We want to build a large six-axis industrial robot arm for car plants and the line builders who equip them. They'll use it for spot welding and for moving body parts, three shifts a day, in fenced cells at 5 to 45 °C with dust, oil mist and weld spatter about. It has to carry 185 kg with the load's centre up to 300 mm beyond the tool flange, and reach 2.8 m from the turning axis to the wrist centre. Top speeds from foot to tool: 100, 90, 90, 170, 120 and 190°/s. It should turn at least 150° either way on its foot, bend the wrist 100° either way and roll the tool a full turn either way. It must come back to a spot within 0.1 mm.

It replaces older robots, so it bolts to the floor plates that are there: eight M24 in four pairs, 15° apart within a pair, on an 800 mm circle, with 40 mm guide sleeves at two opposite holes. Tools fit ISO 9409-1-160-11-M12. Our cabinet feeds it 400 V and 24 V through two floor cables with heavy-duty plugs, size 24B for power and 10B for signals. Mean draw is 2.8 kW at most. The plants move robots by crane or fork truck, so stay under 1.7 t without the cabinet. If something gets trapped, a fitter must be able to free any one joint at the robot.

Count on 800 a year. It's a mid-priced machine: buyers compare prices, but an hour of stopped line hurts them more. We have our own machining, welding, paint and assembly, and regular suppliers for forgings, mouldings, castings, sheet metal, gears, springs, rubber, extrusions, electronics and cable sets.

The designer's answer:

**What the load does to each joint**

1. The load weighs 185 × 9.81 = 1,815 N. I put the flange 200 mm from the wrist centre, so the load's centre is 500 mm out and asks 0.91 kN m of axis 5, and of axis 4 when the wrist is bent square.

2. The links are 1,075 mm from shoulder to elbow and 1,395.5 mm from elbow to wrist, with the forearm's axis 200 mm above the elbow. The shoulder stands 320 mm in front of axis 1. Stretched out, the load alone asks 1,815 × 1.90 = 3.4 kN m at the elbow and 1,815 × 2.97 = 5.4 kN m at the shoulder. With the arm's own weight I estimate 5.4 and 12.8 kN m.

**Holding up the arm**

3. I choose a serial arm. A parallel linkage would bring the elbow motor down to the frame, but it adds joints and restricts how far the forearm folds back.

4. The shoulder motor gives 28 N m, and 28 × 260 = 7.3 kN m less losses leaves 6.3. That is half of 12.8, so something must carry the rest.
   - A counterweight giving 8 kN m at a 0.5 m lever weighs 1.6 t, nearly the whole mass limit.
   - A second drive adds another 99 kg reducer and draws current merely to hold still.
   - A spring balancer wins. Three nested springs pull a pin 200 mm from the shoulder with 23 kN when the arm is upright and 40 kN at full forward lean, where the lever is 196 mm: 8 kN m. The drive is left with an estimated 5.7 kN m at worst.

5. The springs never unload the rod end, so grease would not reach its loaded side. It has a sealed bearing on PTFE fabric.

**Turning on the foot**

6. Cables must rise through the middle, so axis 1 has a hollow reducer and its motor stands 250 mm aside. One gear pair over that distance needs a wheel about 420 mm across. An idler allows one of 240 mm, with about a ninth of the inertia at equal width. The total ratio is 35 × 96/18 = 187.

7. A 40 mm pin stops axis 1. The drive's peak of 10.5 kN m at 375 mm radius pushes with 28 kN, 175 mm above the base: 28,000 × 175 / 6,283 = 780 MPa. Tempered 42CrMo4 yields at about 1,100. A full-speed overrun bends the pin for good, so the base is open below it for a drift.

**Getting cables to a rolling wrist**

8. A motor in line with axis 4 would block the cables. It sits beside a hollow shaft and drives it through two spur stages, 13:151 and 14:108.

9. Motor 5 lies in the forearm and drives through a bevel pair and two spur stages, 94:1 in all. Motor 6 rides in the tilt housing with its own reducer. Nested shafts from the elbow would keep both motors still, but add bevel stages and fill the bore. The price is a tight cable loop across axis 5.

10. Hardened gears and bored housings would leave uneven play. The layshafts and the cross shaft therefore run in coupled eccentrics with 0.4 mm throw, turned and locked from outside. Turning them 40° moves a shaft 0.4 × sin 40° = 0.26 mm. The three meshes that this adjusts are set to 0.06 mm at their tightest spot, of which about 0.04 remains at 5 °C.

**Drive against need, steady**

- Axis 1: inertia only, 185 × 3.3² ≈ 2,010 kg m² from the load; 4.4 kN m rated.
- Axis 2: 5.7 kN m after the balancer; 6.3 rated.
- Axis 3: 5.4 kN m; 5.8 rated, the reducer's limit.
- Axes 4 and 5: 0.91 kN m from the load; 1.2 rated each.
- Axis 6: 0.6 kN m rated, which holds the load 330 mm off the axis.

**Materials and making at 800 a year**

- Main links are ductile iron, sand-cast with cores. Aluminium of the same section would bend about 2.4 times as far. Welded boxes need many plates and stress relief for each robot, while patterns are shared over 800. Machined faces carry 3 mm of stock, and every seat must be open to a cutter. That is why the axis 4 gear case is a separate piece: the mill reaches its motor seat.
- Deep covers, the gear case and the balancer's dome are sand-cast aluminium A356, since they carry less.
- The eleven spur gears and pinions are 16MnCr5, turned, hobbed, case-hardened and ground on their seats.
- Pins and the piston rod are turned 42CrMo4; eccentrics are turned C45, with the bearing's seat finished off centre.
- Brackets and flat covers are laser-cut DC01, bent where needed. Gaskets are die-cut.
- Bought: motors with brakes and resolvers, cycloidal reducers, the bevel pair, bearings, seals, dampers, connectors and cable clamps.

**Cables and electronics**

- The trunk has about 500 mm free on axis 1. At 170° that is 340° a metre, too much for thick screened cables, so most cores cross loose in a braid.
- The wrist's harness parts at a plug under the elbow and runs through the hollow shaft in a smooth tube.
- Two boards sit in the frame behind a gasketed cover: one reads the resolvers, the other has six buttons that each lift one brake.

**Assembly and service**

1. Bolt reducer 1 into its ring and to the base, then lower on the frame.
2. Fit reducer 2, motors 1 and 2, and the lower arm.
3. Hang the balancer between the frame's ears and pin its rod to the arm.
4. Build the elbow housing with forearm shaft, gears and motors; bolt it on.
5. Build the wrist on the bench, setting its meshes from the output back; add the extender, plug in motor 5, then add the wrist.
6. Lay the rest of the harness, close covers, fill oil. A two-pin gauge enters reamed holes on each axis only at zero, and on axis 6 also a full turn from it.

Two lifting eyes on the frame, two on the base and threaded fork pads serve crane and truck; the fork pockets that bolt to these pads aren't drawn yet.

**Check against the brief**

- Load: not shown yet. On estimated weights, axes 2 and 3 have only 0.6 and 0.4 kN m to spare; both moments must be worked out again from the weighed arm. Reducer 1's ratings are high for a 444 mm, 98 kg unit and must be confirmed by its maker. Reducer 2's bearings see an estimated 12.6 of 15 kN m.
- Reach: met by 1 mm; 320 + 1,075 × cos 5° + 1,410 = 2,801 mm with the lower arm at its 85° limit. This sets the extender's 253 mm: with 250 the arm would reach 2,798 mm, 2 mm short.
- Speeds: the gearing allows all six, but all except axis 5 only at part load. At the shoulder's worst load, 5.9 kW / 5.7 kN m gives at most 59°/s continuously. Cycle times are to be tested.
- Travel: met; ±170° on the foot, ±120° at the bend, ±360° at the tool.
- Repeatability: missed on paper whenever axis 5, or axis 4 with the wrist bent square, stands upright or has the load's centre straight above or below it, as with the tool pointing down, and on axis 1 beyond 1.3 m from it; elsewhere to be tested. Axis 5 keeps an estimated 4.8 minutes of play, 0.7 mm at the load's centre, so it depends on weight holding the flanks to one side. Axis 4 keeps 3.3 minutes, 0.5 mm with the wrist bent square. No weight loads axis 1, and its two spur meshes keep 0.16 mm each: 0.32 / 120 / 35 × 3,300 = 0.25 mm at the stretched-out load. The spur wheels of axes 4 and 5, and axis 1's idler, must be split, with springs that close the play; spring force and tooth width have to be worked out, and may widen the wrist.
- Mass: met, under 1.7 t. The budget is 1,310 kg; the pieces add up to an estimated 1,450, to be weighed.
- Floor plate, tool flange, plugs: met; eight holes for M24 on 800 mm, 15° apart in pairs, two with 40 mm seats; eleven M12 on 160 mm; 24B and 10B.
- Freeing a joint: met while the cabinet gives 24 V; the arm must hang in a crane first, and before axis 2 is freed it must be tied down too, as the balancer can swing an unloaded arm up. For a dead cabinet, a portable 24 V battery with a 10B plug must come with the robot and feed the buttons through the foot, but isn't in the parts list yet; it has to give 0.8 A, the most that one brake draws.
- Mean draw, life at three shifts, temperature, sealing, weld spatter on the cables and the time to change a motor or harness: to be tested.
- Price: not costed; suppliers' quotes are needed before release.

Other weak spots: motor 6's loop bends to about 38 mm radius and needs cable rated for it. The dampers on axes 2, 3 and 5 take only a slow overrun. They and what they strike must be sized to stop the full load at top speed; the energy has to be worked out, and longer dampers may cost travel and, on axis 2, reach, so the extender's length must be checked again after them. Heavy cast sections may hide shrinkage, so first castings are X-rayed. The model doesn't have four changes named here yet: it lacks the fork pockets and the portable battery, and still has unsplit spur wheels on axes 1, 4 and 5, and the dampers that take only a slow overrun.

design.py (build123d, millimetres) builds the pieces and their assembly, and ends with product, the parts list, where each made piece names the folder of its shop programs. Its other words: bodies: what moves as one, the first standing still; joins: how the copies of a body hold; joints: a tree, each at 0 in the pose drawn; loops: pins that close a linkage; couples: gears, screws, belts and cables; springs: their two ends; order: each copy with the way it comes from, and how far; show: about six seconds of the product at work; stands: false if it is held, hung or bolted down; mounted: what a wall, door or bench holds; yearly: how many are made in a year; spec: the ratings, loads, sizes and flows of such a product; drives: what moves each axis; tools: tool points with their payload; unit: two parts of one bought reducer or screw; harnesses: wires and cables with their ends, holds and runs, cut to length; tolerances: datums, sizes and fits that matter, by piece. Part 1 of 6:

FILE: design.py
"""Six-axis industrial robot, 185 kg payload, 2.8 m reach, with a spring balancer on the shoulder.

Each link has its own frame: X forward or along the link, Y to the robot's left, Z up.
Spots square to an axis are pairs: (y, z) for X, (x, z) for Y, (x, y) for Z.
A corner is (u, v) or (u, v, radius); a profile's corner is (radius, level) or (radius, level, fillet).
A casting's function gives it as poured, with its stock; its list of cuts gives what is machined.
"""

import functools
import math
from collections import defaultdict
from dataclasses import dataclass, replace

from build123d import *


# ---------------------------------------------------------------- kinds of feature


@dataclass
class Seat:
    """A milled round pocket or face from mouth to floor. core: the diameter that is open already; lead: its chamfer; fit: its wall locates something; ground: a wheel finishes it."""
    axis: str
    centre: tuple
    d: float
    mouth: float
    floor: float
    core: float = 0
    lead: float = 0
    fit: bool = False
    ground: bool = False


@dataclass
class Flat:
    """A face milled over a rectangle, from mouth to floor."""
    axis: str
    low: tuple
    high: tuple
    mouth: float
    floor: float


@dataclass
class Holes:
    """Drilled holes from mouth to floor. thread: how deep they are tapped; turns: copies, so many degrees about an axis; clamps: the fixture's screws go through them."""
    axis: str
    spots: list
    d: float
    mouth: float
    floor: float
    thread: float = 0
    pitch: float = 0
    ream: bool = False
    flat: bool = False
    turns: tuple = (0,)
    about: Axis = Axis.Z
    clamps: bool = False


@dataclass
class Keyseat:
    """A slot for a parallel key, between the ends of its straight flanks. corner: the radius of its corners, if its ends aren't round; lead: its chamfer."""
    axis: str
    ends: list
    wide: float
    mouth: float
    floor: float
    corner: float = None
    lead: float = 0


@dataclass
class Arcs:
    """Round-ended slots along a circle about the axis, each so many degrees to both sides of its angle."""
    axis: str
    radius: float
    angles: tuple
    swing: float
    wide: float
    mouth: float
    floor: float


@dataclass
class Bolts:
    """A set of cap screws: their heads bear at head, and their thread begins at joint."""
    axis: str
    spots: list
    size: int
    length: int
    head: float
    joint: float

    @property
    def out(self):
        return 1 if self.head > self.joint else -1

    def clear(self, sunk_from=None):
        holes = [Holes(self.axis, self.spots, CLEARANCE[self.size], self.head, self.joint - self.out)]
        if sunk_from is not None:
            holes.insert(0, Holes(self.axis, self.spots, COUNTERBORE[self.size], sunk_from, self.head, flat=True))
        return holes

    def tapped(self, through=0):
        """through."""
        pitch = PITCH[self.size]
        return [tapped(self.axis, self.spots, self.size, self.joint, -self.out * math.ceil(max(self.length - abs(self.head - self.joint) + 1.6 * pitch, through + 2.5 * pitch)))]


def tapped(axis, spots, size, mouth, depth, pitch=0, turns=(0,)):
    """Blind threads; depth is signed along the axis, and the drill goes two pitches further."""
    return Holes(axis, spots, size, mouth, mouth + depth + math.copysign(2 * (pitch or PITCH[size]), depth), abs(depth), pitch, turns=turns)


def polar(radius, angle, centre=(0, 0)):
    return (centre[0] + radius * math.cos(math.radians(angle)), centre[1] + radius * math.sin(math.radians(angle)))


def ring(radius, count, start=0, centre=(0, 0)):
    return [polar(radius, start + 360 * k / count, centre) for k in range(count)]


def bearing_to(a, b):
    return math.degrees(math.atan2(b[1] - a[1], b[0] - a[0]))


def oblong(u0, u1, v0, v1, r=0):
    return [(u0, v0, r), (u1, v0, r), (u1, v1, r), (u0, v1, r)]


def octagon(flats, diagonal, r=0):
    a, b = flats / 2, diagonal / math.sqrt(2) - flats / 2
    return [(u, v, r) for u, v in ((a, -b), (a, b), (b, a), (-b, a), (-a, b), (-a, -b), (-b, -a), (b, -a))]


# ---------------------------------------------------------------- sizes: standards
PITCH = {3: 0.5, 4: 0.7, 5: 0.8, 6: 1, 8: 1.25, 10: 1.5, 12: 1.75, 16: 2, 20: 2.5, 24: 3}
CLEARANCE = {3: 3.4, 4: 4.5, 5: 5.5, 6: 6.6, 8: 9, 10: 11, 12: 13.5, 16: 17.5}
COUNTERBORE = {6: 11, 8: 15, 10: 18, 12: 20, 16: 26}
CAP_HEAD = {4: (7, 3), 5: (8.5, 4), 6: (10, 5), 8: (13, 6), 10: (16, 8), 12: (18, 10), 16: (24, 14)}  # ISO 4762: head, key
STOCK = 3  # on machined faces of castings
PRESS, WIDE_PRESS = 0.05, 0.08  # interference of ground pins, splines and large outer rings, and of the cable tube
TIGHT, SHANK_TIGHT = 0.02, 0.03  # interference of bearing rings, keyed hubs, dowels and small pinion shanks, and of the large pinions' shanks
PLAY, WIDE_PLAY = 0.04, 0.12  # comes off each spigot, and off the large ones
DOWEL_PLAY = 0.03  # an oversize reamer, in the piece that lifts off its dowels
PLUG_THREAD, PLUG_PITCH = 20, 1.5  # DIN 908 oil plugs
LARGE_PLUG, SMALL_PLUG = (PLUG_THREAD, 14, 25, 4, 10), (10, 8, 14, 3, 5)  # thread and its length, collar and its height, key
CLAMP_SPAN, CLAMP_HIGH = 40, 42  # DIN 3015-1 clamps, group 4: between their screws, and their height
CORD, GROOVE = 2, 1.6  # O-rings, and the depth of their grooves
GASKET, GASKET_GAP = 1, 0.8  # rubber on machined faces: as cut, and as fitted
FOAM, FOAM_GAP = 4, 2.5  # closed-cell foam on a cast face, likewise
SHIM = 1  # the middle one of a graded set; it is picked to preload a pair of taper bearings, or to place a bevel gear
ENTRY = 25  # holes for the cables' grommets
GAUGE = (6, 8)
CLIP_BORE, CLIP_HIGH, CLIP_REACH, CLIP_FOOT = 12.4, 8.5, 13, 1.6  # DIN 3016 clips: bore, height of its middle, from there to the screw, thickness under the screw

# ---------------------------------------------------------------- sizes: axes
SHOULDER = (320, 780)
LOWER_ARM = 1075
ELBOW_RISE = 200
FOREARM = 1395.5
FLANGE_OUT = 200
POSE = {1: 0, 2: -50, 3: 60, 4: 0, 5: 80, 6: 0}
RANGE = {1: (-170, 170), 2: (-65, 85), 3: (-180, 70), 4: (-300, 300), 5: (-120, 120), 6: (-360, 360)}

# ---------------------------------------------------------------- sizes: gears (module, teeth, profile shift) and reducers
PINION_1, IDLER_1, CENTRE_1 = (2.5, 18, 0), (2.5, 43, 0), (2.5, 96, 0)
PINION_4, WHEEL_4, LAY_4, RIM_4 = (1.25, 13, 0.4), (1.25, 151, -0.4), (2.5, 14, 0.3), (2.5, 108, -0.3)
BEVEL_5, CROWN_5, CROSS_5, WHEEL_5, LAY_5, RIM_5 = (2.5, 12, 0.35), (2.5, 60, -0.35), (2.5, 14, 0.3), (2.5, 66, -0.3), (3, 16, 0.3), (3, 64, -0.3)
SPLINES = {LAY_4: (37, 32), LAY_5: (50, 44)}  # a layshaft's teeth run on, turned down, as the spline of its wheel: over their tips, and the wheel's bore
BACKLASH, WRIST_BACKLASH, BEVEL_BACKLASH = 0.08, 0.05, 0.04  # comes off each gear's teeth; axis 4 is left with 3.3 minutes of arc, axis 5 with 4.8
# The flanks stay as hardened, so each of these meshes is set to 0.06 at its tightest spot, of which 0.04 remains at 5 C; run-out makes it 0.1 on the mean
CLOSE_GEARS = (LAY_4, RIM_4, CROSS_5, WHEEL_5, LAY_5, RIM_5)
# Their shafts run in two eccentrics that are coupled, so that they turn as one; the outer one is a cartridge that is turned and locked from outside the closed box.
BUSH_D, BUSH_DEEP, THROW, SWING = 58, 15, 0.4, 40  # so many degrees either way move a shaft by 0.26
CARTRIDGE_D, CARTRIDGE_CIRCLE, CARTRIDGE_FLANGE, CARTRIDGE_WALL = 88, 74, 5, 20  # the last is the cover's thickness under it
CUP_COLLAR, CUP_SUNK, CUP_BOTTOM = 63, 2.5, 7
GEAR_CAP, BUSH_CAP = (100, 10), (37, 5)  # sealing caps in the tilt gear and in the open eccentric of axis 4: across, high
SETTING_BAR = (7, 8, 113)  # it couples a layshaft's eccentrics through its bore
RATIO = {1: 35, 2: 260, 3: 260, 6: 161}


def centres(a, b):
    return a[0] * (a[1] + b[1]) / 2


def backlash(size):
    return WRIST_BACKLASH if size in CLOSE_GEARS else BACKLASH


def bush_at(shaft, mate, turn=90):
    """The middle of a shaft's eccentrics: at their middle setting, it lies so far round from the line to a mate."""
    return polar(THROW, bearing_to(shaft, mate) + turn, shaft)


def cartridge_bolts(axis, shaft, centre, inside):
    """The screws that lock a cartridge on a cover whose inner face is at that level."""
    face = inside - CARTRIDGE_WALL
    return Bolts(axis, ring(CARTRIDGE_CIRCLE / 2, 3, bearing_to(centre, shaft), centre), 6, 16, face - SHIM - CARTRIDGE_FLANGE, face)


# ---------------------------------------------------------------- sizes: motors
@dataclass(frozen=True)
class Motor:
    """A servo's frame: across flats and cut corners, length, flange (thickness, corner radius), pilot, screw circle and size, shaft (diameter, length, bore), air gap's diameter, pinion's key (wide, high, long, depth in the shank)."""
    flats: float
    diagonal: float
    length: float
    flange: tuple
    pilot: float
    circle: float
    screw: int
    shaft: tuple
    gap: float
    key: tuple

    @property
    def key_at(self):
        """From the shaft's end to the middle of the key."""
        return self.key[2] / 2 + 2

    @property
    def shank(self):
        """The diameter of a pinion where it sits in the shaft."""
        return self.shaft[2] + (SHANK_TIGHT if self.shaft[2] >= 20 else TIGHT)


LARGE = Motor(170, 164, 215, (16, 32), 130, 184, 10, (32, 45, 20), 96, (6, 6, 28, 3.5))
MEDIUM = Motor(120, 116, 240, (12, 24), 95, 132, 8, (28, 60, 14), 68, (5, 5, 22, 3))
SMALL = Motor(90, 84, 170, (10, 18), 70, 98, 6, (16, 25, 10), 50, (3, 3, 14, 1.8))

# ---------------------------------------------------------------- sizes: base
BASE_R, BASE_HALF, BASE_TAIL = 435, 360, -672
BASE_TOP, TAIL_TOP, BASE_RIM, BASE_WALL = 165, 160, 85, 14
BASE_SKIN = [(0, 6), (BASE_R, 6), (BASE_R - 3, BASE_RIM, 14), (385, 92, 60), (290, 124, 200), (180, 134, 18), (160, BASE_TOP + STOCK), (0, BASE_TOP + STOCK)]
BASE_ROOM = [(0, 0), (BASE_R - 15, 0), (BASE_R - 16, 73, 8), (381, 79, 50), (287, 110, 180), (175, 119, 10), (152, 130), (45, 130), (45, 170), (0, 170)]
TAIL_FRONT, TAIL_WALL = -405, 11
TAIL_GUSSETS = (155, 258)
BASE_SPINE = [(-104, 86), (104, 86), (52, 156, 45), (-52, 156, 45)]  # a rounded back from the neck to the stop pin's boss
SPINE_ROOM = [(-50, 80), (50, 80), (46, 140, 24), (-46, 140, 24)]
BASE_RIBS = (0, 45, 90, 135, 160, 200, 225, 270, 315)
HUB_RIB = [(146, 140), (148, 30, 6), (164, 30, 6), (166, 140)]  # a ring that ties the ribs under the hub
FOOT_HOLES = [polar(400, a + q) for q in (0, 90, 180, 270) for a in (37.5, 52.5)]  # for M24
FOOT_SEAT = 62
GUIDE_HOLES = FOOT_HOLES[3::4]  # two opposite feet take the foundation's guide sleeves, 40 H7
TAIL_HATCH = oblong(-630, -470, -190, 190, 30)
SIDE_PAD, BRACKET_PAD = 114, 128
# The stop pin is tempered to 40 HRC, and yields at 1100 MPa; the drive's peak bends it with 780.
# An overrun at full speed and reach, 5.8 kJ, sets it by 28 degrees of the 36 over which the lug stays on it; it is then driven out and replaced.
STOP_PIN_AT, STOP_PIN_D, STOP_PIN_FOOT, STOP_PIN_TOP, STOP_LUG = (-375, 0), 40, 92, 366, 340
CABLE_TUBE = (100, 88, 96)  # outside, bore, spigot
BASE_BOLTS = Bolts("Z", ring(115, 18, 10), 16, 55, 133, BASE_TOP)
HATCH_BOLTS = Bolts("Z", [(x, y) for x in (-645, -455) for y in (-205, 0, 205)], 6, 12, TAIL_TOP + 3, TAIL_TOP)
PANEL_BOLTS = Bolts("X", [(y, z) for y in (-150, 0, 150) for z in (28, 134)], 6, 12, BASE_TAIL - 4, BASE_TAIL)
ZERO_BOLTS = Bolts("Z", [(-50, 294), (10, 294)], 8, 16, BRACKET_PAD + 4, BRACKET_PAD)
SOCKETS = {"power": ((50, 80), 140, 130, 112), "signal": ((-76, 80), 93, 83, 65)}  # housings 24B and 10B: spot, flange, screws apart, cut-out
EARTH_POST = 110
EARTH_BOLT = Bolts("Z", [(-616, 160)], 6, 12, EARTH_POST + 2.6, EARTH_POST)
BASE_CLAMP, HUB_CLAMP = (-440, 0, 84), (-200, 0, 66)  # they keep the trunk off the floor

# ---------------------------------------------------------------- sizes: ribbed ring round reducer 1
RING_R, RING_LOW, RING_BAND, FRAME_UNDER = 278, 200, 283, 368
RING_RIBS = 24
RING_SKIN = [(139, RING_LOW), (160, RING_LOW, 5), (172, 226, 20), (206, 250, 30), (219, RING_BAND, 6), (RING_R, RING_BAND, 5), (RING_R, FRAME_UNDER + STOCK),
             (225, FRAME_UNDER + STOCK), (225, 308), (187, 308), (187, 264, 14), (147, 232), (147, 208), (139, 208)]
MOTOR_1_ANGLE = 96
IDLER_AT = polar(centres(IDLER_1, CENTRE_1), MOTOR_1_ANGLE)
MOTOR_1_AT = polar(centres(IDLER_1, CENTRE_1) + centres(PINION_1, IDLER_1), MOTOR_1_ANGLE)
SCALLOPS = [360 * (k + 0.5) / RING_RIBS for k in range(RING_RIBS) if k not in (5, 6, 7)]
RING_BOLTS = Bolts("Z", [polar(264, a) for a in SCALLOPS], 12, 35, 351, FRAME_UNDER)
RING_DOWELS = [polar(248, 0), polar(248, 195)]
RING_CLAMPS = ring(247, 4, 45)
OIL_1_DRAIN, DRAIN_FACE = polar(172, 270), 214
CASE_1_BOLTS = Bolts("Z", [polar(206, MOTOR_1_ANGLE + 20 * k + 10) for k in range(1, 17)], 12, 35, 322, 305)
GEAR_1_LOW, GEAR_1_WIDE, IDLER_STEP = 342, 22, 1.4
IDLER_JOURNAL, IDLER_SHANK = 24.99, 24  # the standing pin is a g6 fit in its bearing
CENTRE_BOLTS = Bolts("Z", ring(65, 6), 8, 25, GEAR_1_LOW + 13, GEAR_1_LOW)

# ---------------------------------------------------------------- sizes: frame
DECK, MOTOR_1_SEAT, DECK_SIDE = 398, 432, 335
DECK_OUTLINE = [(402, -34, 30), (408, 70, 60), (300, 205, 40), (245, DECK_SIDE, 10), (-195, DECK_SIDE, 20), (-215, 200, 60), (-310, 40, 120), (-335, -396, 25), (180, -396, 20), (215, -272, 60), (342, -180, 40)]
CHEEK_IN, CHEEK_OUT, MOTOR_2_SEAT, CASE_2_FACE = 22, 125, 110, 80
CHEEK = [(207, CHEEK_IN), (238, CHEEK_IN, 4), (234, 80, 60), (224, 114, 8), (197, 114, 3), (192, CHEEK_OUT, 3), (140, CHEEK_OUT, 3), (134, MOTOR_2_SEAT + STOCK), (62, MOTOR_2_SEAT + STOCK),
         (62, 80), (108, 80, 4), (118, 90, 4), (172, 90, 6), (176, CASE_2_FACE - STOCK), (207, CASE_2_FACE - STOCK)]
CHEEK_TOP = SHOULDER[1] + 233  # a flat to stand on while the underside is milled
PANEL_FACE = 200
PEDESTAL = [(380, [(125, CHEEK_IN, 12), (408, CHEEK_IN, 12), (408, 75, 50), (305, PANEL_FACE, 22), (125, PANEL_FACE, 12)]),
            (594, [(125, CHEEK_IN, 12), (508, CHEEK_IN, 12), (506, 105, 50), (470, PANEL_FACE, 22), (125, PANEL_FACE, 12)])]
BAY_BACK, BAY_FRONT = 42, 174
PEDESTAL_ROOM = [(402, [(143, BAY_BACK, 10), (396, BAY_BACK, 10), (396, 74, 30), (316, BAY_FRONT, 12), (143, BAY_FRONT, 10)]),
                 (576, [(143, BAY_BACK, 10), (478, BAY_BACK, 10), (477, 98, 30), (448, BAY_FRONT, 12), (143, BAY_FRONT, 10)])]
CHEEK_WEB = [(128, 590), (503, 590), (543, 730), (97, 730)]
BOARD_WINDOW = [(152, 440, 40), (325, 440, 70), (420, 568, 22), (152, 568, 24)]
BOARD_COVER = [(136, 422, 12), (330, 422, 14), (458, 588, 12), (136, 588, 12)]
COVER_IN = PANEL_FACE + FOAM_GAP
COVER_OUT, BUTTON_FACE, BOX_FACE = COVER_IN + 6, COVER_IN + 13.5, 232  # the buttons' pad is milled, and their stems end 1 under it
BATTERY_BOX = [(244, 424, 10), (329, 424, 12), (434, 560, 10), (418, 586, 8), (268, 586, 10)]
BATTERY_ROOM = [(255, 444, 8), (322, 444, 8), (412, 566, 8), (273, 566, 8)]
BOARD_COVER_BOLTS = Bolts("Y", [(146, 432), (325, 431), (382, 504), (434, 579), (290, 579), (146, 578)], 6, 20, COVER_OUT, PANEL_FACE)
CASE_2_BOLTS = Bolts("Y", ring(193, 16, 270, SHOULDER)[1:], 16, 55, 108, CASE_2_FACE)
MOTOR_1_BOLTS = Bolts("Z", ring(LARGE.circle / 2, 4, 45, MOTOR_1_AT), 10, 35, MOTOR_1_SEAT + LARGE.flange[0], MOTOR_1_SEAT)
MOTOR_2_BOLTS = Bolts("Y", ring(LARGE.circle / 2, 4, 45, SHOULDER), 10, 35, MOTOR_2_SEAT + LARGE.flange[0], MOTOR_2_SEAT)
PIVOT, BALANCER_Y = (-365, 645), -190
EAR_FACES = [(-20, 10), (-390, -360)]
EARS = [[(foot, 385), (-285, 590, 120), (-300, 760, 52), (-460, 680, 52), (-335, 480, 200), (-305, 385)] for foot in (-140, -20)]  # the outer one has no bridge, and a longer foot
BRIDGE_ROWS = [(140, 24, 70, 640, 925), (45, 24, 60, 655, 862), (0, 22, 52, 660, 815), (-60, 14, 42, 660, 797), (-322, -16, 8, 625, 735)]  # from the cheek to the near ear: x, y0, y1, z0, z1
BRIDGE_HOLES = [(-70, 725), (-210, 712)]
LIFT_AT = [(147, 295), (147, -365)]  # the right eye and the right fork pads
FORK_TOP, FORK_FACE, RIGHT_FORK_FACE = 428, DECK_SIDE + 3, -398
FORK_PAD = [(-184, 372, 8), (228, 372, 8), (224, 402, 12), (175, FORK_TOP, 20), (-184, FORK_TOP, 16)]
RIGHT_FORK_PADS = [(-137, -73), (63, 174)]
FORK_HOLES, FORK_MIDDLE = [(95, 400), (-105, 400)], (-5, 402)
FORK_APRON = [(-84, 360, 8), (34, 360, 8), (52, 384), (-102, 384)]
OIL_1_AT = (-120, 110)
OIL_2 = [(polar(160, 100, SHOULDER), 121), (polar(160, 30, SHOULDER), 121), (polar(152, 270, SHOULDER), MOTOR_2_SEAT)]
DAMPER_SPIGOT, DAMPER_SUNK, DAMPER_SEAT = 36, 20, 24  # the spigot takes the blow, the screw only holds it in
DAMPER_2_FACE = CHEEK_IN - 3
DAMPER_2_BOLT = Bolts("Y", [polar(268, -65, SHOULDER)], 16, 65, DAMPER_2_FACE - DAMPER_SEAT, DAMPER_2_FACE + DAMPER_SUNK)
WALL_CLAMP, DECK_CLAMP, MOTOR_2_CLAMP = (165, CHEEK_IN, 490), (300, -150, DECK), (125, 171, 500)
TRUNK_CLAMP = (CLAMP_HIGH / 2, 0, 642)  # on a lug under the bridge, so that the trunk hangs free along axis 1
SIDE_ENTRIES, WALL_ENTRY = {"signal1": (64, 552), "control": (96, 520), "signal2": (66, 478)}, (340, 462)
WALL_HOLES = [(165, 550), (225, 530), (280, 520), (370, 520)]  # fixture holes, plugged
VENT_AT, VENT_THREAD = (290, 546), (12, 1.5)
BATTERY_AT, BATTERY_LEAN, BATTERY_FACE = (306, 500), 54, 217  # inside the board cover
BATTERY_BOLTS = Bolts("Y", ring(42, 2, BATTERY_LEAN, BATTERY_AT), 6, 12, BATTERY_FACE - 3, BATTERY_FACE)
SMB_AT, SMB_SIZE, SMB_HOLES = (246, 502), (148, 96), [(x, y) for x in (-69, 0, 69) for y in (-43, 43)]  # on the bay's back wall
SMB_STANDOFFS = [(SMB_AT[0] + x, SMB_AT[1] + y) for x, y in SMB_HOLES]

# ---------------------------------------------------------------- sizes: balancer (X from its pivot toward the arm's pin)
DRUM_R, DRUM_BACK, DRUM_FRONT, DRUM_BOSS, DRUM_NOSE = 165, -50, 430, 167, 400
ROD_GUIDE = 287  # the nose reaches back to here, with a bush at each end
SPRING_FLOOR, SPRING_STEP = 408, 4  # each spring is centred by a step at both ends
DRUM = [(141, DRUM_BACK - STOCK), (DRUM_R, DRUM_BACK - STOCK), (DRUM_R, 70, 20), (156, 100, 20), (154, DRUM_FRONT, 30), (47, DRUM_FRONT, 6), (45, DRUM_NOSE + STOCK, 3), (22, DRUM_NOSE + STOCK), (22, ROD_GUIDE), (35, ROD_GUIDE, 4), (38, 365, 20), (56, 392, 8),
        *[(r, SPRING_FLOOR + k * SPRING_STEP) for r, k in ((58, 2), (80, 2), (81, 1), (106, 1), (107, 0))], (145, SPRING_FLOOR, 6), (146, 100, 40), (141, 70, 40)]
SPRINGS = {"Outer": (26, 268, 8.3, 820), "Middle": (20, 204, 11.4, 820), "Inner": (17, 156, 13.8, 720)}  # wire, outside, active coils, free length; together 23 to 40 kN
DOME = [(DRUM_R, DRUM_BACK + STOCK), (DRUM_R - 3, -128, 75), (80, -176, 120), (0, -180), (0, DRUM_BACK + STOCK)]
DOME_ROOM = [(0, -171), (77, -167, 110), (153, -123, 66), (155, -40), (0, -40)]
DOME_BOLTS = Bolts("X", ring(153, 6, 30), 6, 20, DRUM_BACK - 10, DRUM_BACK)
DOME_NOTCH = DOME_BOLTS.head - 2  # the cast floor of each screw's notch, which is spot-faced
TRUNNION_D, TRUNNION_BUSH, TRUNNION_SUNK, TRUNNION_SEAT = 50, 60, 6, 20
# Each trunnion carries 21 kN and 440 N m; 63 kN of its screw's 100 keep its end face shut.
TRUNNION_BOLTS = {s: Bolts("Y", [(0, 0)], 16, 45, s * (DRUM_BOSS + TRUNNION_SEAT), s * (DRUM_BOSS - TRUNNION_SUNK)) for s in (-1, 1)}
CRANK, CRANK_PIN_D, CRANK_DEEP, BALL_HALF = 200, 40, 54, 14
CRANK_ANGLE = bearing_to(PIVOT, SHOULDER)
CRANK_AT = polar(CRANK, 90 + CRANK_ANGLE)
ROD_D, ROD_THREAD, ROD_PITCH, ROD_REACH, EYE_REACH, PISTON_THICK = 40, 35, 1.5, 604, 85, 16

# ---------------------------------------------------------------- sizes: lower arm (X from shoulder to elbow, Z to its back)
ELBOW = (LOWER_ARM, 0)
ARM_WALL, ARM_PAD_WALL = 11, 13  # the second is that of the inner face, which carries the pads
ARM_ROWS = [(60, -140, -22, -205, 130), (190, -160, -30, -212, 75), (320, -192, -40, -198, 56), (440, -222, -44, -178, 82), (530, -244, -50, -164, 108),
            (620, -262, -114, -154, 130), (710, -276, -171, -150, 150), (810, -284, -190, -152, 168), (920, -286, -192, -168, 179), (1060, -284, -192, -178, 179)]  # x, y0, y1, z0, z1
ARM_EDGE = 32
ARM_CORE, ARM_CORE_FACE = oblong(105, 990, -250, 250), -41  # the beam's core ends a wall's thickness behind the shoulder's inner face
HUB_SEAT_D, HUB_RIM = 360, 18  # the face that a hub cover lies on, and the rim under it
HUB_2_OUT, CARRIER_2_FACE, HUB_2_FLOOR = -150, -35, -65
HUB_3_IN, HUB_3_OUT, CARRIER_3_FACE, HUB_3_FLOOR = -188, -296, -195, -218
CASE_3_D, CARRIER_3_D = 340, 270
HUB_2 = [(0, -40), (100, -40), (104, -32), (152, -32), (152, -28), (204, -28, 12), (216, 19), (237, 19, 4), (234, -18, 40), (200, -70, 120), (176, HUB_2_OUT - STOCK), (0, HUB_2_OUT - STOCK)]
HUB_2_ROOM = [(0, -58), (100, -58), (106, -68), (180, -68, 10), (163, -132, 6), (150, -136), (150, -166), (0, -166)]
HUB_3 = [(0, -199), (86, -199), (90, -192), (132, -192), (132, HUB_3_IN), (186, HUB_3_IN, 8), (186, -270, 60), (176, HUB_3_OUT - STOCK), (0, HUB_3_OUT - STOCK)]
HUB_3_ROOM = [(0, -214), (90, -214), (96, -221), (169, -221, 10), (166, -278, 6), (150, -282), (150, -305), (0, -305)]
CARRIER_2_BOLTS = Bolts("Y", ring(130, 18, 10), 16, 55, HUB_2_FLOOR, CARRIER_2_FACE)
CARRIER_3_BOLTS = Bolts("Y", ring(115, 20, 9, ELBOW), 12, 45, HUB_3_FLOOR, CARRIER_3_FACE)
CRANK_BOLT = Bolts("Y", [CRANK_AT], 12, 130, BALANCER_Y - BALL_HALF - 7, HUB_2_OUT + CRANK_DEEP)
HUB_COVER_R, HUB_COVER_CIRCLE, GLAND_THREAD = 169, 161, 40
HUB_COVER_SPLIT = -20  # each hub has two halves, which close round the harness
HUB_2_BOLTS = Bolts("Y", ring(HUB_COVER_CIRCLE, 6, HUB_COVER_SPLIT + 30), 6, 12, HUB_2_OUT - 3, HUB_2_OUT)
HUB_3_BOLTS = Bolts("Y", ring(HUB_COVER_CIRCLE, 6, HUB_COVER_SPLIT + 30, ELBOW), 6, 12, HUB_3_OUT - 3, HUB_3_OUT)
ARM_WINDOW, ARM_BOSS = (470, -50), (292, -135)
ARM_PADS = [(412, -115), (410, 38), (514, -128), (514, 30)]
ARM_LUGS = (-57, 127)
ARM_BROW = [(690, -205, -168, -146, 141), (800, -215, -166, -147, 161), (900, -215, -168, -158, 171)]  # the inner face stands proud up to a scoop round the elbow
ARM_SCOOP, ARM_SCOOP_D = (945, 0), 356
ARM_BROW_END = [(829, -197), (867, 197), (950, 197), (950, -197)]  # the brow's horns end blunt
DAMPER_3_R, DAMPER_3_FACE = 235, HUB_3_IN + 2
DAMPER_3_BOLTS = Bolts("Y", [polar(DAMPER_3_R, a, ELBOW) for a in (178, 112)], 16, 65, DAMPER_3_FACE + DAMPER_SEAT, DAMPER_3_FACE - DAMPER_SUNK)

# ---------------------------------------------------------------- sizes: arm housing and gear case (origin on axis 3)
TUBE = (0, ELBOW_RISE)
BARREL_BACK, BARREL_FRONT = -205, 180
BARREL = [(0, BARREL_BACK - STOCK), (128, BARREL_BACK - STOCK), (126, -165, 20), (112, -130, 40), (112, 50, 40), (130, 90, 30), (130, BARREL_FRONT + STOCK, 4), (0, BARREL_FRONT + STOCK)]
BARREL_ROOM = [(0, -215), (79.5, -215), (79.5, -190), (75, -190), (75, -110), (70, -60), (70, 45), (75, 60), (75, 121), (92, 121), (92, 153), (97, 153), (97, 167), (112, 167), (112, 190), (0, 190)]
CASE_3_FACE, FLANGE_3_SEAT, MOTOR_3_SEAT, ELBOW_WALL = -105, -90, -45, -58
ELBOW_HUB = [(0, ELBOW_WALL), (186, ELBOW_WALL, 20), (190, -183, 4), (0, -183)]
ELBOW_WEB = [(172, 190), (176, 20), (0, 0), (-172, -35), (-204, 40, 30), (-204, 190)]
ELBOW_GUSSET = [(-80, -85), (-55, -85, 10), (20, 20, 150), (100, 135), (-80, 135)]
GUSSET_HOLES = [(-45, -48), (-44, 58), (32, 62)]
CASE_3_BOLTS = Bolts("Y", ring(156, 16, 11.25), 12, 90, -162, FLANGE_3_SEAT)
MOTOR_3_BOLTS = Bolts("Y", ring(LARGE.circle / 2, 4, 45), 10, 35, MOTOR_3_SEAT + LARGE.flange[0], MOTOR_3_SEAT)
OIL_3 = [polar(122, 270), polar(122, 180)]
TOP_CLAMP = (135, 0, ELBOW_RISE + 136)
COLLAR_HOLES, RIB_HOLE = [(131, ELBOW_RISE + z) for z in (0, 45)], (-130, 328)
ELBOW_BRACKET_BOLTS = Bolts("Y", [(-10, -166), (56, -152)], 8, 16, ELBOW_WALL + 10, ELBOW_WALL + 6)
CASE_CLAMP, COUPLING_SHELF = (-262, 30, 16), -215
COUPLING, COUPLING_HOOD = (105, 52, COUPLING_SHELF - 22), (60, 43, 90)  # size 6B, where the wrist's harness parts: the middle of its joint; wide, high, and from the joint to a gland's mouth
COUPLING_BOLTS = Bolts("Z", [(COUPLING[0] + x, COUPLING[1] + y) for x in (22, 54) for y in (-38, 38)], 6, 16, COUPLING_SHELF - 3, COUPLING_SHELF)
MOTOR_4_AT = (230, 170)
CASE_FLOOR, CASE_BACK, COVER_BACK = -225, -288, -310


def layshaft_4_at():
    span, a, b = math.dist(TUBE, MOTOR_4_AT), centres(LAY_4, RIM_4), centres(PINION_4, WHEEL_4)
    return polar(a, bearing_to(TUBE, MOTOR_4_AT) + math.degrees(math.acos((a * a + span * span - b * b) / (2 * a * span))), TUBE)


LAY_4_AT = layshaft_4_at()
LAY_4_BUSH = bush_at(LAY_4_AT, MOTOR_4_AT, 0)  # the shaft swings round the motor's pinion, and leaves that mesh as it is
CARTRIDGE_4_BOLTS = cartridge_bolts("X", LAY_4_AT, LAY_4_BUSH, CASE_BACK)
NEEDLE = (12, 19, 16)  # NK 12/16 in the cover carries the free end of pinion 4
NEEDLE_SEAT, NEEDLE_FLOOR = NEEDLE[1] - 1.5 * TIGHT, CASE_BACK - NEEDLE[2] - 0.5
GEAR_CASE = [(-159, 14, 158), (318, 88, 45), (318, 268, 60), (200, 386, 70), (-159, 354, 158)]
GEAR_CASE_WALL = 18
GEAR_CASE_BOLTS = Bolts("X", ring(104, 10, 14, TUBE), 10, 25, -214, BARREL_BACK)
GEAR_COVER_BOLTS = Bolts("X", [(-149, 200), (-105, 93), (10, 50), (150, 72), (289, 95), (308, 190), (286, 287), (201, 368), (60, 364), (-101, 320)], 8, 25, -299, CASE_BACK)
GEAR_COVER_DOWELS = [(80, 61), (125, 370)]
MOTOR_4_BOLTS = Bolts("X", ring(MEDIUM.circle / 2, 4, 45, MOTOR_4_AT), 8, 25, BARREL_BACK + MEDIUM.flange[0], BARREL_BACK)
OIL_4_FILL, OIL_4_TOP, OIL_4_DRAIN = (-256, 178), 390, (110, 105)
REAR_BRACKET_BOLTS = Bolts("X", [(-18, 290), (18, 290)], 8, 16, COVER_BACK - 4, COVER_BACK)
REAR_CLAMP = (-348, 0, ELBOW_RISE + CLAMP_HIGH / 2)

# ---------------------------------------------------------------- sizes: forearm (origin on axis 4, over axis 3)
EXTENDER, WRIST_BACK = 253, -475
TUBE_BACK, TUBE_FRONT = 182, FOREARM + WRIST_BACK - EXTENDER  # the tube parts from its shaft at the housing
TUBE_R, TUBE_BORE, JOINT_R, JOINT_PILOT, SHAFT_PILOT = 88, 76, 110, 166, 150
JOINT_SPOTS = [polar(98, 15 + 30 * k) for k in range(12)]
JOINT_DOWEL = [polar(98, 90)]
SHAFT_BOLTS = Bolts("X", ring(86, 12, 15), 12, 35, 164, TUBE_BACK)
TUBE_BOLTS = Bolts("X", JOINT_SPOTS, 12, 45, TUBE_FRONT + 26, TUBE_FRONT)
WRIST_BOLTS = Bolts("X", JOINT_SPOTS, 12, 45, WRIST_BACK - 26, WRIST_BACK)
TUBE_PADS = [(x, z) for x in (455, 555) for z in (-17, 17)]

# ---------------------------------------------------------------- sizes: wrist (origin at the wrist centre)
WRIST_R, FORK, SEAL_BOSS, LEFT_FACE, RIGHT_FACE = 114, 78, 74, 117, -140
WRIST_HOLES = [(-345, 58), (-345, -58)]  # fixture holes, plugged
LAY_5_AT = (-centres(LAY_5, RIM_5), 0)
CROSS_AT = (LAY_5_AT[0] - centres(CROSS_5, WHEEL_5), 0)
LAY_5_BUSH, CROSS_BUSH = bush_at(LAY_5_AT, (0, 0)), bush_at(CROSS_AT, LAY_5_AT)
RIM_5_FROM, RIM_5_WIDE = 110, 44  # flank pressure 1370 MPa at rated torque, with a load factor of 1.4
RIM_5_TO = RIM_5_FROM + RIM_5_WIDE
RIGHT_CEILING = -RIM_5_TO - 24  # inside the gear cover
WRIST_ROWS = [(-452, 100, 100, 92), (-410, 104, 107, 66), (-360, 106, 111, 42), (-280, 106, 112, 34), (-190, 106, 112, 34), (-110, 106, 112, 34)]  # x, half width, half height, corner
WRIST_NECK_ROOM = [(-438, 77, 77, 70), (-412, 89, 92, 54), (-393, 91, 95, 43)]  # it cores out the corners round motor 5's flange
THROAT = [(130, 130), (-206, 130), (-168, 74), (-168, -74), (-206, -130), (130, -130)]
FLANGE_SWEEP = [(0, 132), (102, 132, 4), (103, 210), (0, 210)]
CHEEK_POCKET = [(68, -32, 4), (82, -64, 4), (101, -32, 4)]
BEVEL_ROOM_R, BULKHEAD, LID_SEAT = 80, -390, 84
LEFT_COVER_BOLTS = Bolts("Y", [(100, 0), (-160, 86), (-160, -86), (-408, 43), (-408, -43)], 6, 16, LEFT_FACE + 6, LEFT_FACE)
RIGHT_COVER_BOLTS = Bolts("Y", [polar(107, 0), *[(x, s * z) for s in (-1, 1) for x, z in (polar(107, 55), (-50, 105), (-165, 103), (-262, 52))]], 6, 30, RIGHT_FACE - 20, RIGHT_FACE)
RIGHT_DOWELS = [(-110, 103), (-276, 0)]
RIGHT_COVER_OUT = RIGHT_CEILING - 22
OIL_5 = [(-52, 0), (-172, -42)]
OIL_5_WINDOW, OIL_5_WINDOWS = 22, [polar(68, s * 80, CROSS_AT) for s in (-1, 1)]  # the bevel pair's room fills, vents and drains through these, from the spur gears' room
CARTRIDGES_5 = {name: (shaft, centre, cartridge_bolts("Y", shaft, centre, RIGHT_CEILING)) for name, shaft, centre in (("Layshaft 5", LAY_5_AT, LAY_5_BUSH), ("Cross shaft", CROSS_AT, CROSS_BUSH))}
CROSS_BEARING = 59  # from the bevel pair's apex to the back of the cross shaft's inner bearing
BEVEL_HUB = (19.5, CROSS_BEARING + 0.5)  # the end screw clamps the hub and that bearing's cone against the shaft's shoulder
BEVEL_WASHER = (8.4, 36, 5)
LID_BOLTS = Bolts("Y", ring(85.5, 6, 30, CROSS_AT), 5, 12, LID_SEAT + GASKET_GAP + 3, LID_SEAT)
PINION_FACE = BULKHEAD - SHIM  # a shim under the pinion's housing sets its mounting distance, once the cross shaft is locked
MOTOR_5_SEAT = PINION_FACE - 12
MOTOR_5_BOLTS = Bolts("X", ring(MEDIUM.circle / 2, 4, 45), 8, 35, MOTOR_5_SEAT - MEDIUM.flange[0], BULKHEAD)
TILT_FLAT, TILT_HALF, TILT_SEAT, TILT_BACK, TILT_FRONT, TILT_NECK, MOTOR_6_SEAT = 75, 72, 68, -58, 148, 81, 100
TILT = [(0, TILT_BACK - STOCK), (70, TILT_BACK - STOCK), (72, 40, 100), (TILT_NECK, 100, 60), (TILT_NECK, 136), (98, 136), (98, TILT_FRONT + STOCK), (0, TILT_FRONT + STOCK)]
TILT_ROOM = [(0, -70), (52, -70), (52, 52), (60, 72), (60, 96), (67, 99), (67, 160), (0, 160)]
# A damper in the fork's throat meets the tilt housing's neck beyond each end of the range; its sizes run along and across that housing as the two meet
DAMPER_5_ANGLE, DAMPER_5_AT, DAMPER_5_SCREWS = RANGE[5][1] + 0.5, 80, 44  # its two screws: from axis 5, and apart
DAMPER_5_FOOT, DAMPER_5_PAD, DAMPER_5_END = -8, 10, 42  # from its screws
DAMPER_5_WIDE, DAMPER_5_PLATE, DAMPER_5_HIGH, DAMPER_5_HORNS = 64, 4, 16, 21  # its face is hollow: high in the middle, and at the sides
DAMPER_5_SEAT = TILT_NECK + DAMPER_5_HIGH
DAMPER_5_BOLTS = {s: Bolts("Z", ring(DAMPER_5_SCREWS / 2, 2, 90, (DAMPER_5_AT, 0)), 5, 12, s * (DAMPER_5_PLATE - DAMPER_5_SEAT), -s * DAMPER_5_SEAT) for s in (-1, 1)}
RIM_5_PIN, *RIM_5_SPOTS = ring(39, 12, 45)
RIM_5_BOLTS = Bolts("Y", RIM_5_SPOTS, 10, 65, -120, -TILT_SEAT)  # their friction holds 2950 N m
TRUNNION_5_BOLTS = Bolts("Y", ring(39, 6), 10, 45, 100, TILT_SEAT)
TRUNNION_5_FACE = LEFT_FACE + 3
TRUNNION_SEAL = (130, 150, 7.5)  # flush with the housing, it stands on a shoulder, with its lip 3 inside the land
# Under the cover, motor 6's cables make a loop from a clip on the housing, which winds round a clip on the trunnion as the wrist bends
WRIST_CLIP, TRUNNION_CLIP = ((-105, -72), 170), (polar(42, -22), -145)  # the cables' spot and heading
WRIST_ENTRY, WRIST_ENTRY_FACE = (82, 0), -362


def clip_bolt(spot, heading, face, length):
    return Bolts("Y", [polar(CLIP_REACH, heading + 90, spot)], 5, length, face + CLIP_FOOT, face)


WRIST_CLIP_BOLT, TRUNNION_CLIP_BOLT = clip_bolt(*WRIST_CLIP, LEFT_FACE, 12), clip_bolt(*TRUNNION_CLIP, TRUNNION_5_FACE, 12)
CASE_6_BOLTS = Bolts("X", [polar(89, side + a) for side in (90, 270) for a in (-36, -18, 0, 18, 36)], 8, 25, 136, TILT_FRONT)
OIL_6, OIL_6_FACE = (111, 0), 66  # two plugs lie opposite in reducer 6, behind holes in the housing: the lower one drains, the upper one fills and shows the level
TILT_COVER_BOLTS = Bolts("X", ring(61, 4, 45), 6, 16, TILT_BACK - 6, TILT_BACK)
TOOL_BOLTS = Bolts("X", ring(36, 8, 22.5), 10, 25, 181, 172)  # their friction holds 2000 N m
TOOL_PIN = polar(38, 90)  # in line with the tool's dowel hole
TOOL_CIRCLE, TOOL_RECESS, TOOL_D = 160, 100, 200  # ISO 9409-1-160-11-M12

# ---------------------------------------------------------------- shapes that the pieces share
WAY = {"X": Vector(1, 0, 0), "Y": Vector(0, 1, 0), "Z": Vector(0, 0, 1)}


def point(axis, spot, level):
    u, v = spot[:2]
    return Vector({"X": (level, u, v), "Y": (u, level, v), "Z": (u, v, level)}[axis])


def facing(axis, spot, level, out=1, spin=0):
    """A place on an axis, with its Z along it (out = 1) or against it."""
    return Plane(point(axis, spot, level), point(axis, (1, 0), 0), WAY[axis] * out).location * Rot(0, 0, spin)


def loop(points, radii):
    """A closed wire through points, with its corners rounded."""
    ends = []
    for k, (p, r) in enumerate(zip(points, radii)):
        a, b = (points[k - 1] - p).normalized(), (points[(k + 1) % len(points)] - p).normalized()
        half = math.radians(a.get_angle(b)) / 2
        ends.append((p + a * (r / math.tan(half)), p + (a + b).normalized() * (r / math.sin(half) - r), p + b * (r / math.tan(half))) if r else (p, None, p))
    edges = []
    for (first, middle, last), following in zip(ends, ends[1:] + ends[:1]):
        if middle is not None:
            edges.append(Edge.make_three_point_arc(first, middle, last))
        edges.append(Edge.make_line(last, following[0]))
    return Wire(edges)


def outline(axis, corners, level):
    return loop([point(axis, c, level) for c in corners], [c[2] if len(c) > 2 else 0 for c in corners])


def inset(corners, by):
    """The convex, anticlockwise outline that lies so far inside this one."""
    out = []
    for k, c in enumerate(corners):
        p = Vector(c[:2])
        a, b = (Vector(corners[k - 1][:2]) - p).normalized(), (Vector(corners[(k + 1) % len(corners)][:2]) - p).normalized()
        q = p + (a + b).normalized() * (by / math.sin(math.radians(a.get_angle(b)) / 2))
        out.append((q.X, q.Y, max(c[2] - by, 2)))
    return out


def extruded(axis, corners, start, end):
    return Solid.extrude(Face(outline(axis, corners, start)), WAY[axis] * (end - start))


def slab(axis, corners, start, end, edge):
    """An extrusion with the edges of both its faces rounded."""
    solid = extruded(axis, corners, start, end)
    rims = solid.edges().group_by(Axis((0, 0, 0), WAY[axis]))
    return solid.fillet(edge, rims[0] + rims[-1])


def revolved(axis, profile, centre=(0, 0)):
    section = loop([point(axis, (centre[0], centre[1] - c[0]), c[1]) for c in profile], [c[2] if len(c) > 2 else 0 for c in profile])
    return Solid.revolve(Face(section), 360, Axis(point(axis, centre, 0), WAY[axis]))


def lofted(axis, levels, ruled=True):
    return Solid.make_loft([outline(axis, corners, level) for level, corners in levels], ruled)


def rod(axis, centre, d, start, end, end_d=None):
    """A cylinder, or with end_d a cone."""
    return revolved(axis, [(0, start), (d / 2, start), ((end_d or d) / 2, end), (0, end)], centre)


def keyseat_room(cut):
    """What the cutter takes for a slot that opens along its axis."""
    a, b = cut.ends
    with BuildPart() as room:
        with BuildSketch(Plane(facing(cut.axis, ((a[0] + b[0]) / 2, (a[1] + b[1]) / 2), cut.mouth - cut.lead))) as slot:
            SlotCenterToCenter(math.dist(a, b), cut.wide, rotation=bearing_to(a, b))
        extrude(slot.sketch, cut.floor - cut.mouth + cut.lead)
        extrude(slot.sketch, cut.lead, taper=-45)
    return room.part


def arc_rooms(cut):
    with BuildPart() as rooms:
        with BuildSketch(Plane(facing(cut.axis, (0, 0), cut.mouth))) as slots:
            for angle in cut.angles:
                SlotArc(Edge.make_three_point_arc(*(polar(cut.radius, angle + s * cut.swing) for s in (-1, 0, 1))), cut.wide)
        extrude(slots.sketch, cut.floor - cut.mouth, dir=WAY[cut.axis])
    return rooms.solids()


def removed_by(cuts):
    """The solids that a list of cuts takes away."""
    solids = []
    for cut in cuts:
        down = 1 if cut.floor > cut.mouth else -1
        if isinstance(cut, Flat):
            solids.append(extruded(cut.axis, oblong(cut.low[0], cut.high[0], cut.low[1], cut.high[1]), cut.mouth, cut.floor))
        elif isinstance(cut, Keyseat):
            solids.append(keyseat_room(cut))
        elif isinstance(cut, Arcs):
            solids += arc_rooms(cut)
        elif isinstance(cut, Seat):
            r = cut.d / 2
            mouth = [(r + cut.lead, cut.mouth), (r, cut.mouth + down * cut.lead)] if cut.lead else [(r, cut.mouth)]
            solids.append(revolved(cut.axis, [(0, cut.mouth), *mouth, (r, cut.floor), (0, cut.floor)], cut.centre))
        else:
            r = tap_drill(cut) / 2 if cut.thread else cut.d / 2
            thread = [(cut.d / 2, cut.mouth + down * cut.thread), (r, cut.mouth + down * cut.thread)] if cut.thread else []
            tip = 0 if cut.flat else r / math.tan(math.radians(59))
            profile = [(0, cut.mouth), (cut.d / 2, cut.mouth), *thread, (r, cut.floor), (0, cut.floor + down * tip)]
            solids += [revolved(cut.axis, profile, spot).rotate(cut.about, turn) for spot in cut.spots for turn in cut.turns]
    return solids


def tap_drill(holes):
    d = holes.d - (holes.pitch or PITCH[holes.d])
    return round(d + 0.01, 1) if d < 13 else round(d * 2) / 2


def oil_port(axis, spot, face, out, wall, raised=STOCK):
    return [Holes(axis, [spot], 28, face + out * raised, face, flat=True), tapped(axis, [spot], PLUG_THREAD, face, -out * (wall + 4), PLUG_PITCH)]


def cartridge_seat(bolts, centre):
    """A cover's spot face, lead-in, bore and threads for a cartridge."""
    axis, face = bolts.axis, bolts.joint
    return [Seat(axis, centre, CARTRIDGE_D + 2, face - STOCK, face), Seat(axis, centre, BUSH_D + 0.2, face, face + 1.2, lead=1),
            Seat(axis, centre, BUSH_D, face + CARTRIDGE_WALL, face + 0.5, fit=True), *bolts.tapped()]


def cup_seat(axis, centre, mouth, floor):
    """The bore for an eccentric cup, and the ledge on which its collar takes the bearing's thrust."""
    return [Seat(axis, centre, CUP_COLLAR + 1, mouth - STOCK, mouth + CUP_SUNK), Seat(axis, centre, BUSH_D, mouth + CUP_SUNK, floor, lead=0.5, fit=True)]


def gauge_hole(axis, spot, face, out):
    return Holes(axis, [spot], GAUGE[0], face + out * 2, face - out * GAUGE[1], ream=True, flat=True)

def clamp_bolts(at, axis, out, across, length=50):
    """The two screws of a cable clamp that stands at a point on a face square to axis."""
    ends = [Vector(at) + WAY[across] * (s * CLAMP_SPAN / 2) for s in (-1, 1)]
    level = Vector(at).dot(WAY[axis])
    return Bolts(axis, [tuple(v for v, name in zip(p, "XYZ") if name != axis) for p in ends], 6, length, level + out * CLAMP_HIGH, level)


# ---------------------------------------------------------------- base
BASE_EYE_AT = (-440, 116)
BASE_EYE_BLOCK = oblong(BASE_EYE_AT[0] - 22, TAIL_FRONT + 20, BASE_EYE_AT[1] - 22, TAIL_TOP + 20, 20)  # it fills the tail's corner, so that a riser feeds it
BASE_CUTS = [
    Holes("Z", [(250, 60), (250, -60), (-232, 144), (-232, -144)], 9, 135, 95, clamps=True),  # fixture holes
    *[Flat("Z", (x - 74, y - 74), (x + 74, y + 74), -STOCK, 0) for x, y in ring(400, 4, 45)],
    *[Seat("Z", spot, 40, 0, 12, lead=1, fit=True) for spot in GUIDE_HOLES],
    Seat("Z", (0, 0), 270, 130, BASE_BOLTS.head, core=90),
    *BASE_BOLTS.clear(),
    *[cut for spot in (BASE_CLAMP, HUB_CLAMP) for cut in clamp_bolts(spot, "Z", -1, "Y").tapped()],
    Seat("Z", (0, 0), 270, BASE_TOP + STOCK, BASE_TOP, core=90, lead=0.5, fit=True),
    Seat("Z", (0, 0), CABLE_TUBE[2], BASE_TOP, 132, core=90, lead=1, fit=True),
    Seat("Z", STOP_PIN_AT, 98, BASE_TOP + STOCK, BASE_TOP),
    Seat("Z", STOP_PIN_AT, STOP_PIN_D, BASE_TOP, STOP_PIN_FOOT, lead=1, fit=True),
    *[Seat("Z", spot, 48, 102, FOOT_SEAT) for spot in FOOT_HOLES],
    Holes("Z", FOOT_HOLES, 26, FOOT_SEAT, -0.5, flat=True),
    *HATCH_BOLTS.tapped(through=TAIL_WALL),
    *ZERO_BOLTS.tapped(),
    *EARTH_BOLT.tapped(),
    *PANEL_BOLTS.tapped(),
    *[tapped("Y", [BASE_EYE_AT], 20, s * BASE_HALF, -s * 28) for s in (-1, 1)],
    gauge_hole("Y", (0, 60), -BASE_HALF, -1),
]


@functools.cache
def base_casting():
    sides = oblong(BASE_TAIL - 50, 500, -BASE_HALF, BASE_HALF)
    with BuildPart() as room:
        add(revolved("Z", BASE_ROOM))
        add(extruded("Z", oblong(-700, 500, BASE_WALL - BASE_HALF, BASE_HALF - BASE_WALL), -5, 200), mode=Mode.INTERSECT)
        add(extruded("Z", oblong(BASE_TAIL + TAIL_WALL, TAIL_FRONT - TAIL_WALL, TAIL_WALL - BASE_HALF, BASE_HALF - TAIL_WALL, 14), 0, TAIL_TOP - TAIL_WALL))
        add(extruded("X", oblong(-110, 110, -20, 84, 15), -430, -300))
        add(extruded("X", SPINE_ROOM, -325, -170))
        add(extruded("Z", oblong(-140, 50, 270, BASE_HALF - BASE_WALL - 2, 15), 0, SIDE_PAD - BASE_WALL))
        rib = extruded("Y", [(156, 34), (440, 25), (440, 140), (156, 140)], -7, 7)
        add([rib.rotate(Axis.Z, a) for a in BASE_RIBS], mode=Mode.SUBTRACT)
        add(revolved("Z", HUB_RIB) - extruded("X", oblong(-30, 30, 0, 72, 26), -180, -130), mode=Mode.SUBTRACT)
        add([rod("Z", spot, 66, -5, 140) for spot in FOOT_HOLES], mode=Mode.SUBTRACT)
        add(extruded("Z", oblong(BASE_CLAMP[0] - 16, -408, -34, 34, 6), BASE_CLAMP[2], 155), mode=Mode.SUBTRACT)
        add(extruded("Z", oblong(HUB_CLAMP[0] - 11, HUB_CLAMP[0] + 11, -32, 32, 6), HUB_CLAMP[2], 145), mode=Mode.SUBTRACT)
        add(rod("Z", STOP_PIN_AT, 88, BASE_CLAMP[2], 155), mode=Mode.SUBTRACT)
        add(extruded("Z", oblong(BASE_TAIL, -604, 150, 170, 8), -5, EARTH_POST), mode=Mode.SUBTRACT)
        add([extruded("Y", BASE_EYE_BLOCK, s * BASE_HALF, s * (BASE_HALF - 44)) for s in (-1, 1)], mode=Mode.SUBTRACT)
    with BuildPart() as base:
        add(revolved("Z", BASE_SKIN))
        add([rod("Z", spot, 64, -STOCK, 20) for spot in FOOT_HOLES])
        add(extruded("Z", sides, -5, 200), mode=Mode.INTERSECT)
        add(extruded("X", [(-BASE_HALF, 6), (BASE_HALF, 6), (BASE_HALF, 66, 8), (-BASE_HALF, 66, 8)], -450, -235))
        with BuildPart():
            add(extruded("Z", oblong(BASE_TAIL, TAIL_FRONT, -BASE_HALF, BASE_HALF, 20), 6, TAIL_TOP))
            fillet(edges().group_by(Axis.Z)[-1], 10)
        with BuildPart():
            add(extruded("Z", oblong(-160, 70, 250, BASE_HALF, 20), 60, SIDE_PAD))
            fillet(edges().group_by(Axis.Z)[-1], 4)
        add(extruded("Z", oblong(-74, 36, 240, 308, 8), 100, BRACKET_PAD))
        add(extruded("X", oblong(-126, 126, 40, 100, 20), -430, -300))
        add(rod("Z", STOP_PIN_AT, 102, 86, BASE_TOP + STOCK, 90))
        add(extruded("X", BASE_SPINE, TAIL_FRONT - 8, -150))
        add([slab("Y", [(-425, 56), (-425, 152, 6), (-400, 152, 10), (-352, 66, 6), (-352, 56)], s * y - 7, s * y + 7, 3) for y in TAIL_GUSSETS for s in (-1, 1)])
        add(room.part, mode=Mode.SUBTRACT)
        add([extruded("Z", [(-405, s * 195, 3), (-405, s * 344, 10), (-292, s * 344, 4), (-350, s * 280, 60)], 0, 50) for s in (-1, 1)], mode=Mode.SUBTRACT)
        add(extruded("Z", TAIL_HATCH, 140, 170), mode=Mode.SUBTRACT)
        add(rod("Z", STOP_PIN_AT, 32, 80, 150, 30), mode=Mode.SUBTRACT)  # open below, for a drift
        add(extruded("X", oblong(-135, 135, 42, 120, 15), BASE_TAIL - 1, BASE_TAIL + 20), mode=Mode.SUBTRACT)
    return base.part


def make_base():
    with BuildPart() as base:
        add(base_casting())
        add(removed_by(BASE_CUTS), mode=Mode.SUBTRACT)
    return base.part


# ---------------------------------------------------------------- ribbed ring
RING_CUTS = [
    Holes("Z", RING_CLAMPS, 9, 358, RING_BAND - 1, clamps=True),  # fixture holes
    Seat("Z", (0, 0), 630, FRAME_UNDER + STOCK, FRAME_UNDER, core=440),
    Seat("Z", (0, 0), 448, 308, CASE_1_BOLTS.joint, core=374),
    Seat("Z", (0, 0), 380, CASE_1_BOLTS.joint, 278, core=374, lead=1, fit=True),
    Seat("Z", (0, 0), 300, 240, 205, core=278, fit=True),
    *CASE_1_BOLTS.tapped(),
    *oil_port("Z", OIL_1_DRAIN, DRAIN_FACE, -1, 42, DRAIN_FACE - RING_LOW),
    Holes("Z", RING_DOWELS, 12 - 1.5 * TIGHT, FRAME_UNDER, FRAME_UNDER - 18, ream=True),
    *RING_BOLTS.clear(sunk_from=RING_BOLTS.head - STOCK),
    tapped("X", [(0, 305)], 12, RING_R, -20, turns=tuple(360 * k / RING_RIBS for k in range(RING_RIBS) if k % 6 != 3 and k not in (6, 7))),  # for movable stops
    gauge_hole("Y", (0, 335), -RING_R, -1),
]


@functools.cache
def ribbed_ring_casting():
    scallop = extruded("Z", [(251, -14, 12), (285, -22), (285, 22), (251, 14, 12)], RING_BAND - 1, RING_BOLTS.head - STOCK)
    with BuildPart() as casting:
        add([revolved("Z", RING_SKIN), rod("Z", OIL_1_DRAIN, 36, DRAIN_FACE - STOCK, 236, 40), rod("Z", OIL_1_DRAIN, 40, 236, 243) - rod("Z", (0, 0), 340, 230, 250)])
        with BuildPart():
            add(revolved("Z", [(0, 322), (56, 322, 16), (58, FRAME_UNDER + STOCK), (0, FRAME_UNDER + STOCK)], MOTOR_1_AT))
            add(rod("Z", (0, 0), 460, 300, 400), mode=Mode.SUBTRACT)
        add([rod("Z", MOTOR_1_AT, 70, 337, 380), rod("Z", IDLER_AT, 124, 337, 380)], mode=Mode.SUBTRACT)
        add([scallop.rotate(Axis.Z, a) for a in SCALLOPS], mode=Mode.SUBTRACT)
        add([rod("Z", spot, 22, 356, 380) for spot in RING_CLAMPS], mode=Mode.SUBTRACT)
    return casting.part


def make_ribbed_ring():
    with BuildPart() as piece:
        add(ribbed_ring_casting())
        add(removed_by(RING_CUTS), mode=Mode.SUBTRACT)
    return piece.part


# ---------------------------------------------------------------- frame
WALL_CLAMP_BOLTS = clamp_bolts(WALL_CLAMP, "Y", -1, "Z")
DECK_CLAMP_BOLTS = clamp_bolts(DECK_CLAMP, "Z", 1, "X")
MOTOR_2_CLAMP_BOLTS = clamp_bolts(MOTOR_2_CLAMP, "X", -1, "Z")
TRUNK_CLAMP_BOLTS = clamp_bolts(TRUNK_CLAMP, "X", -1, "Y")
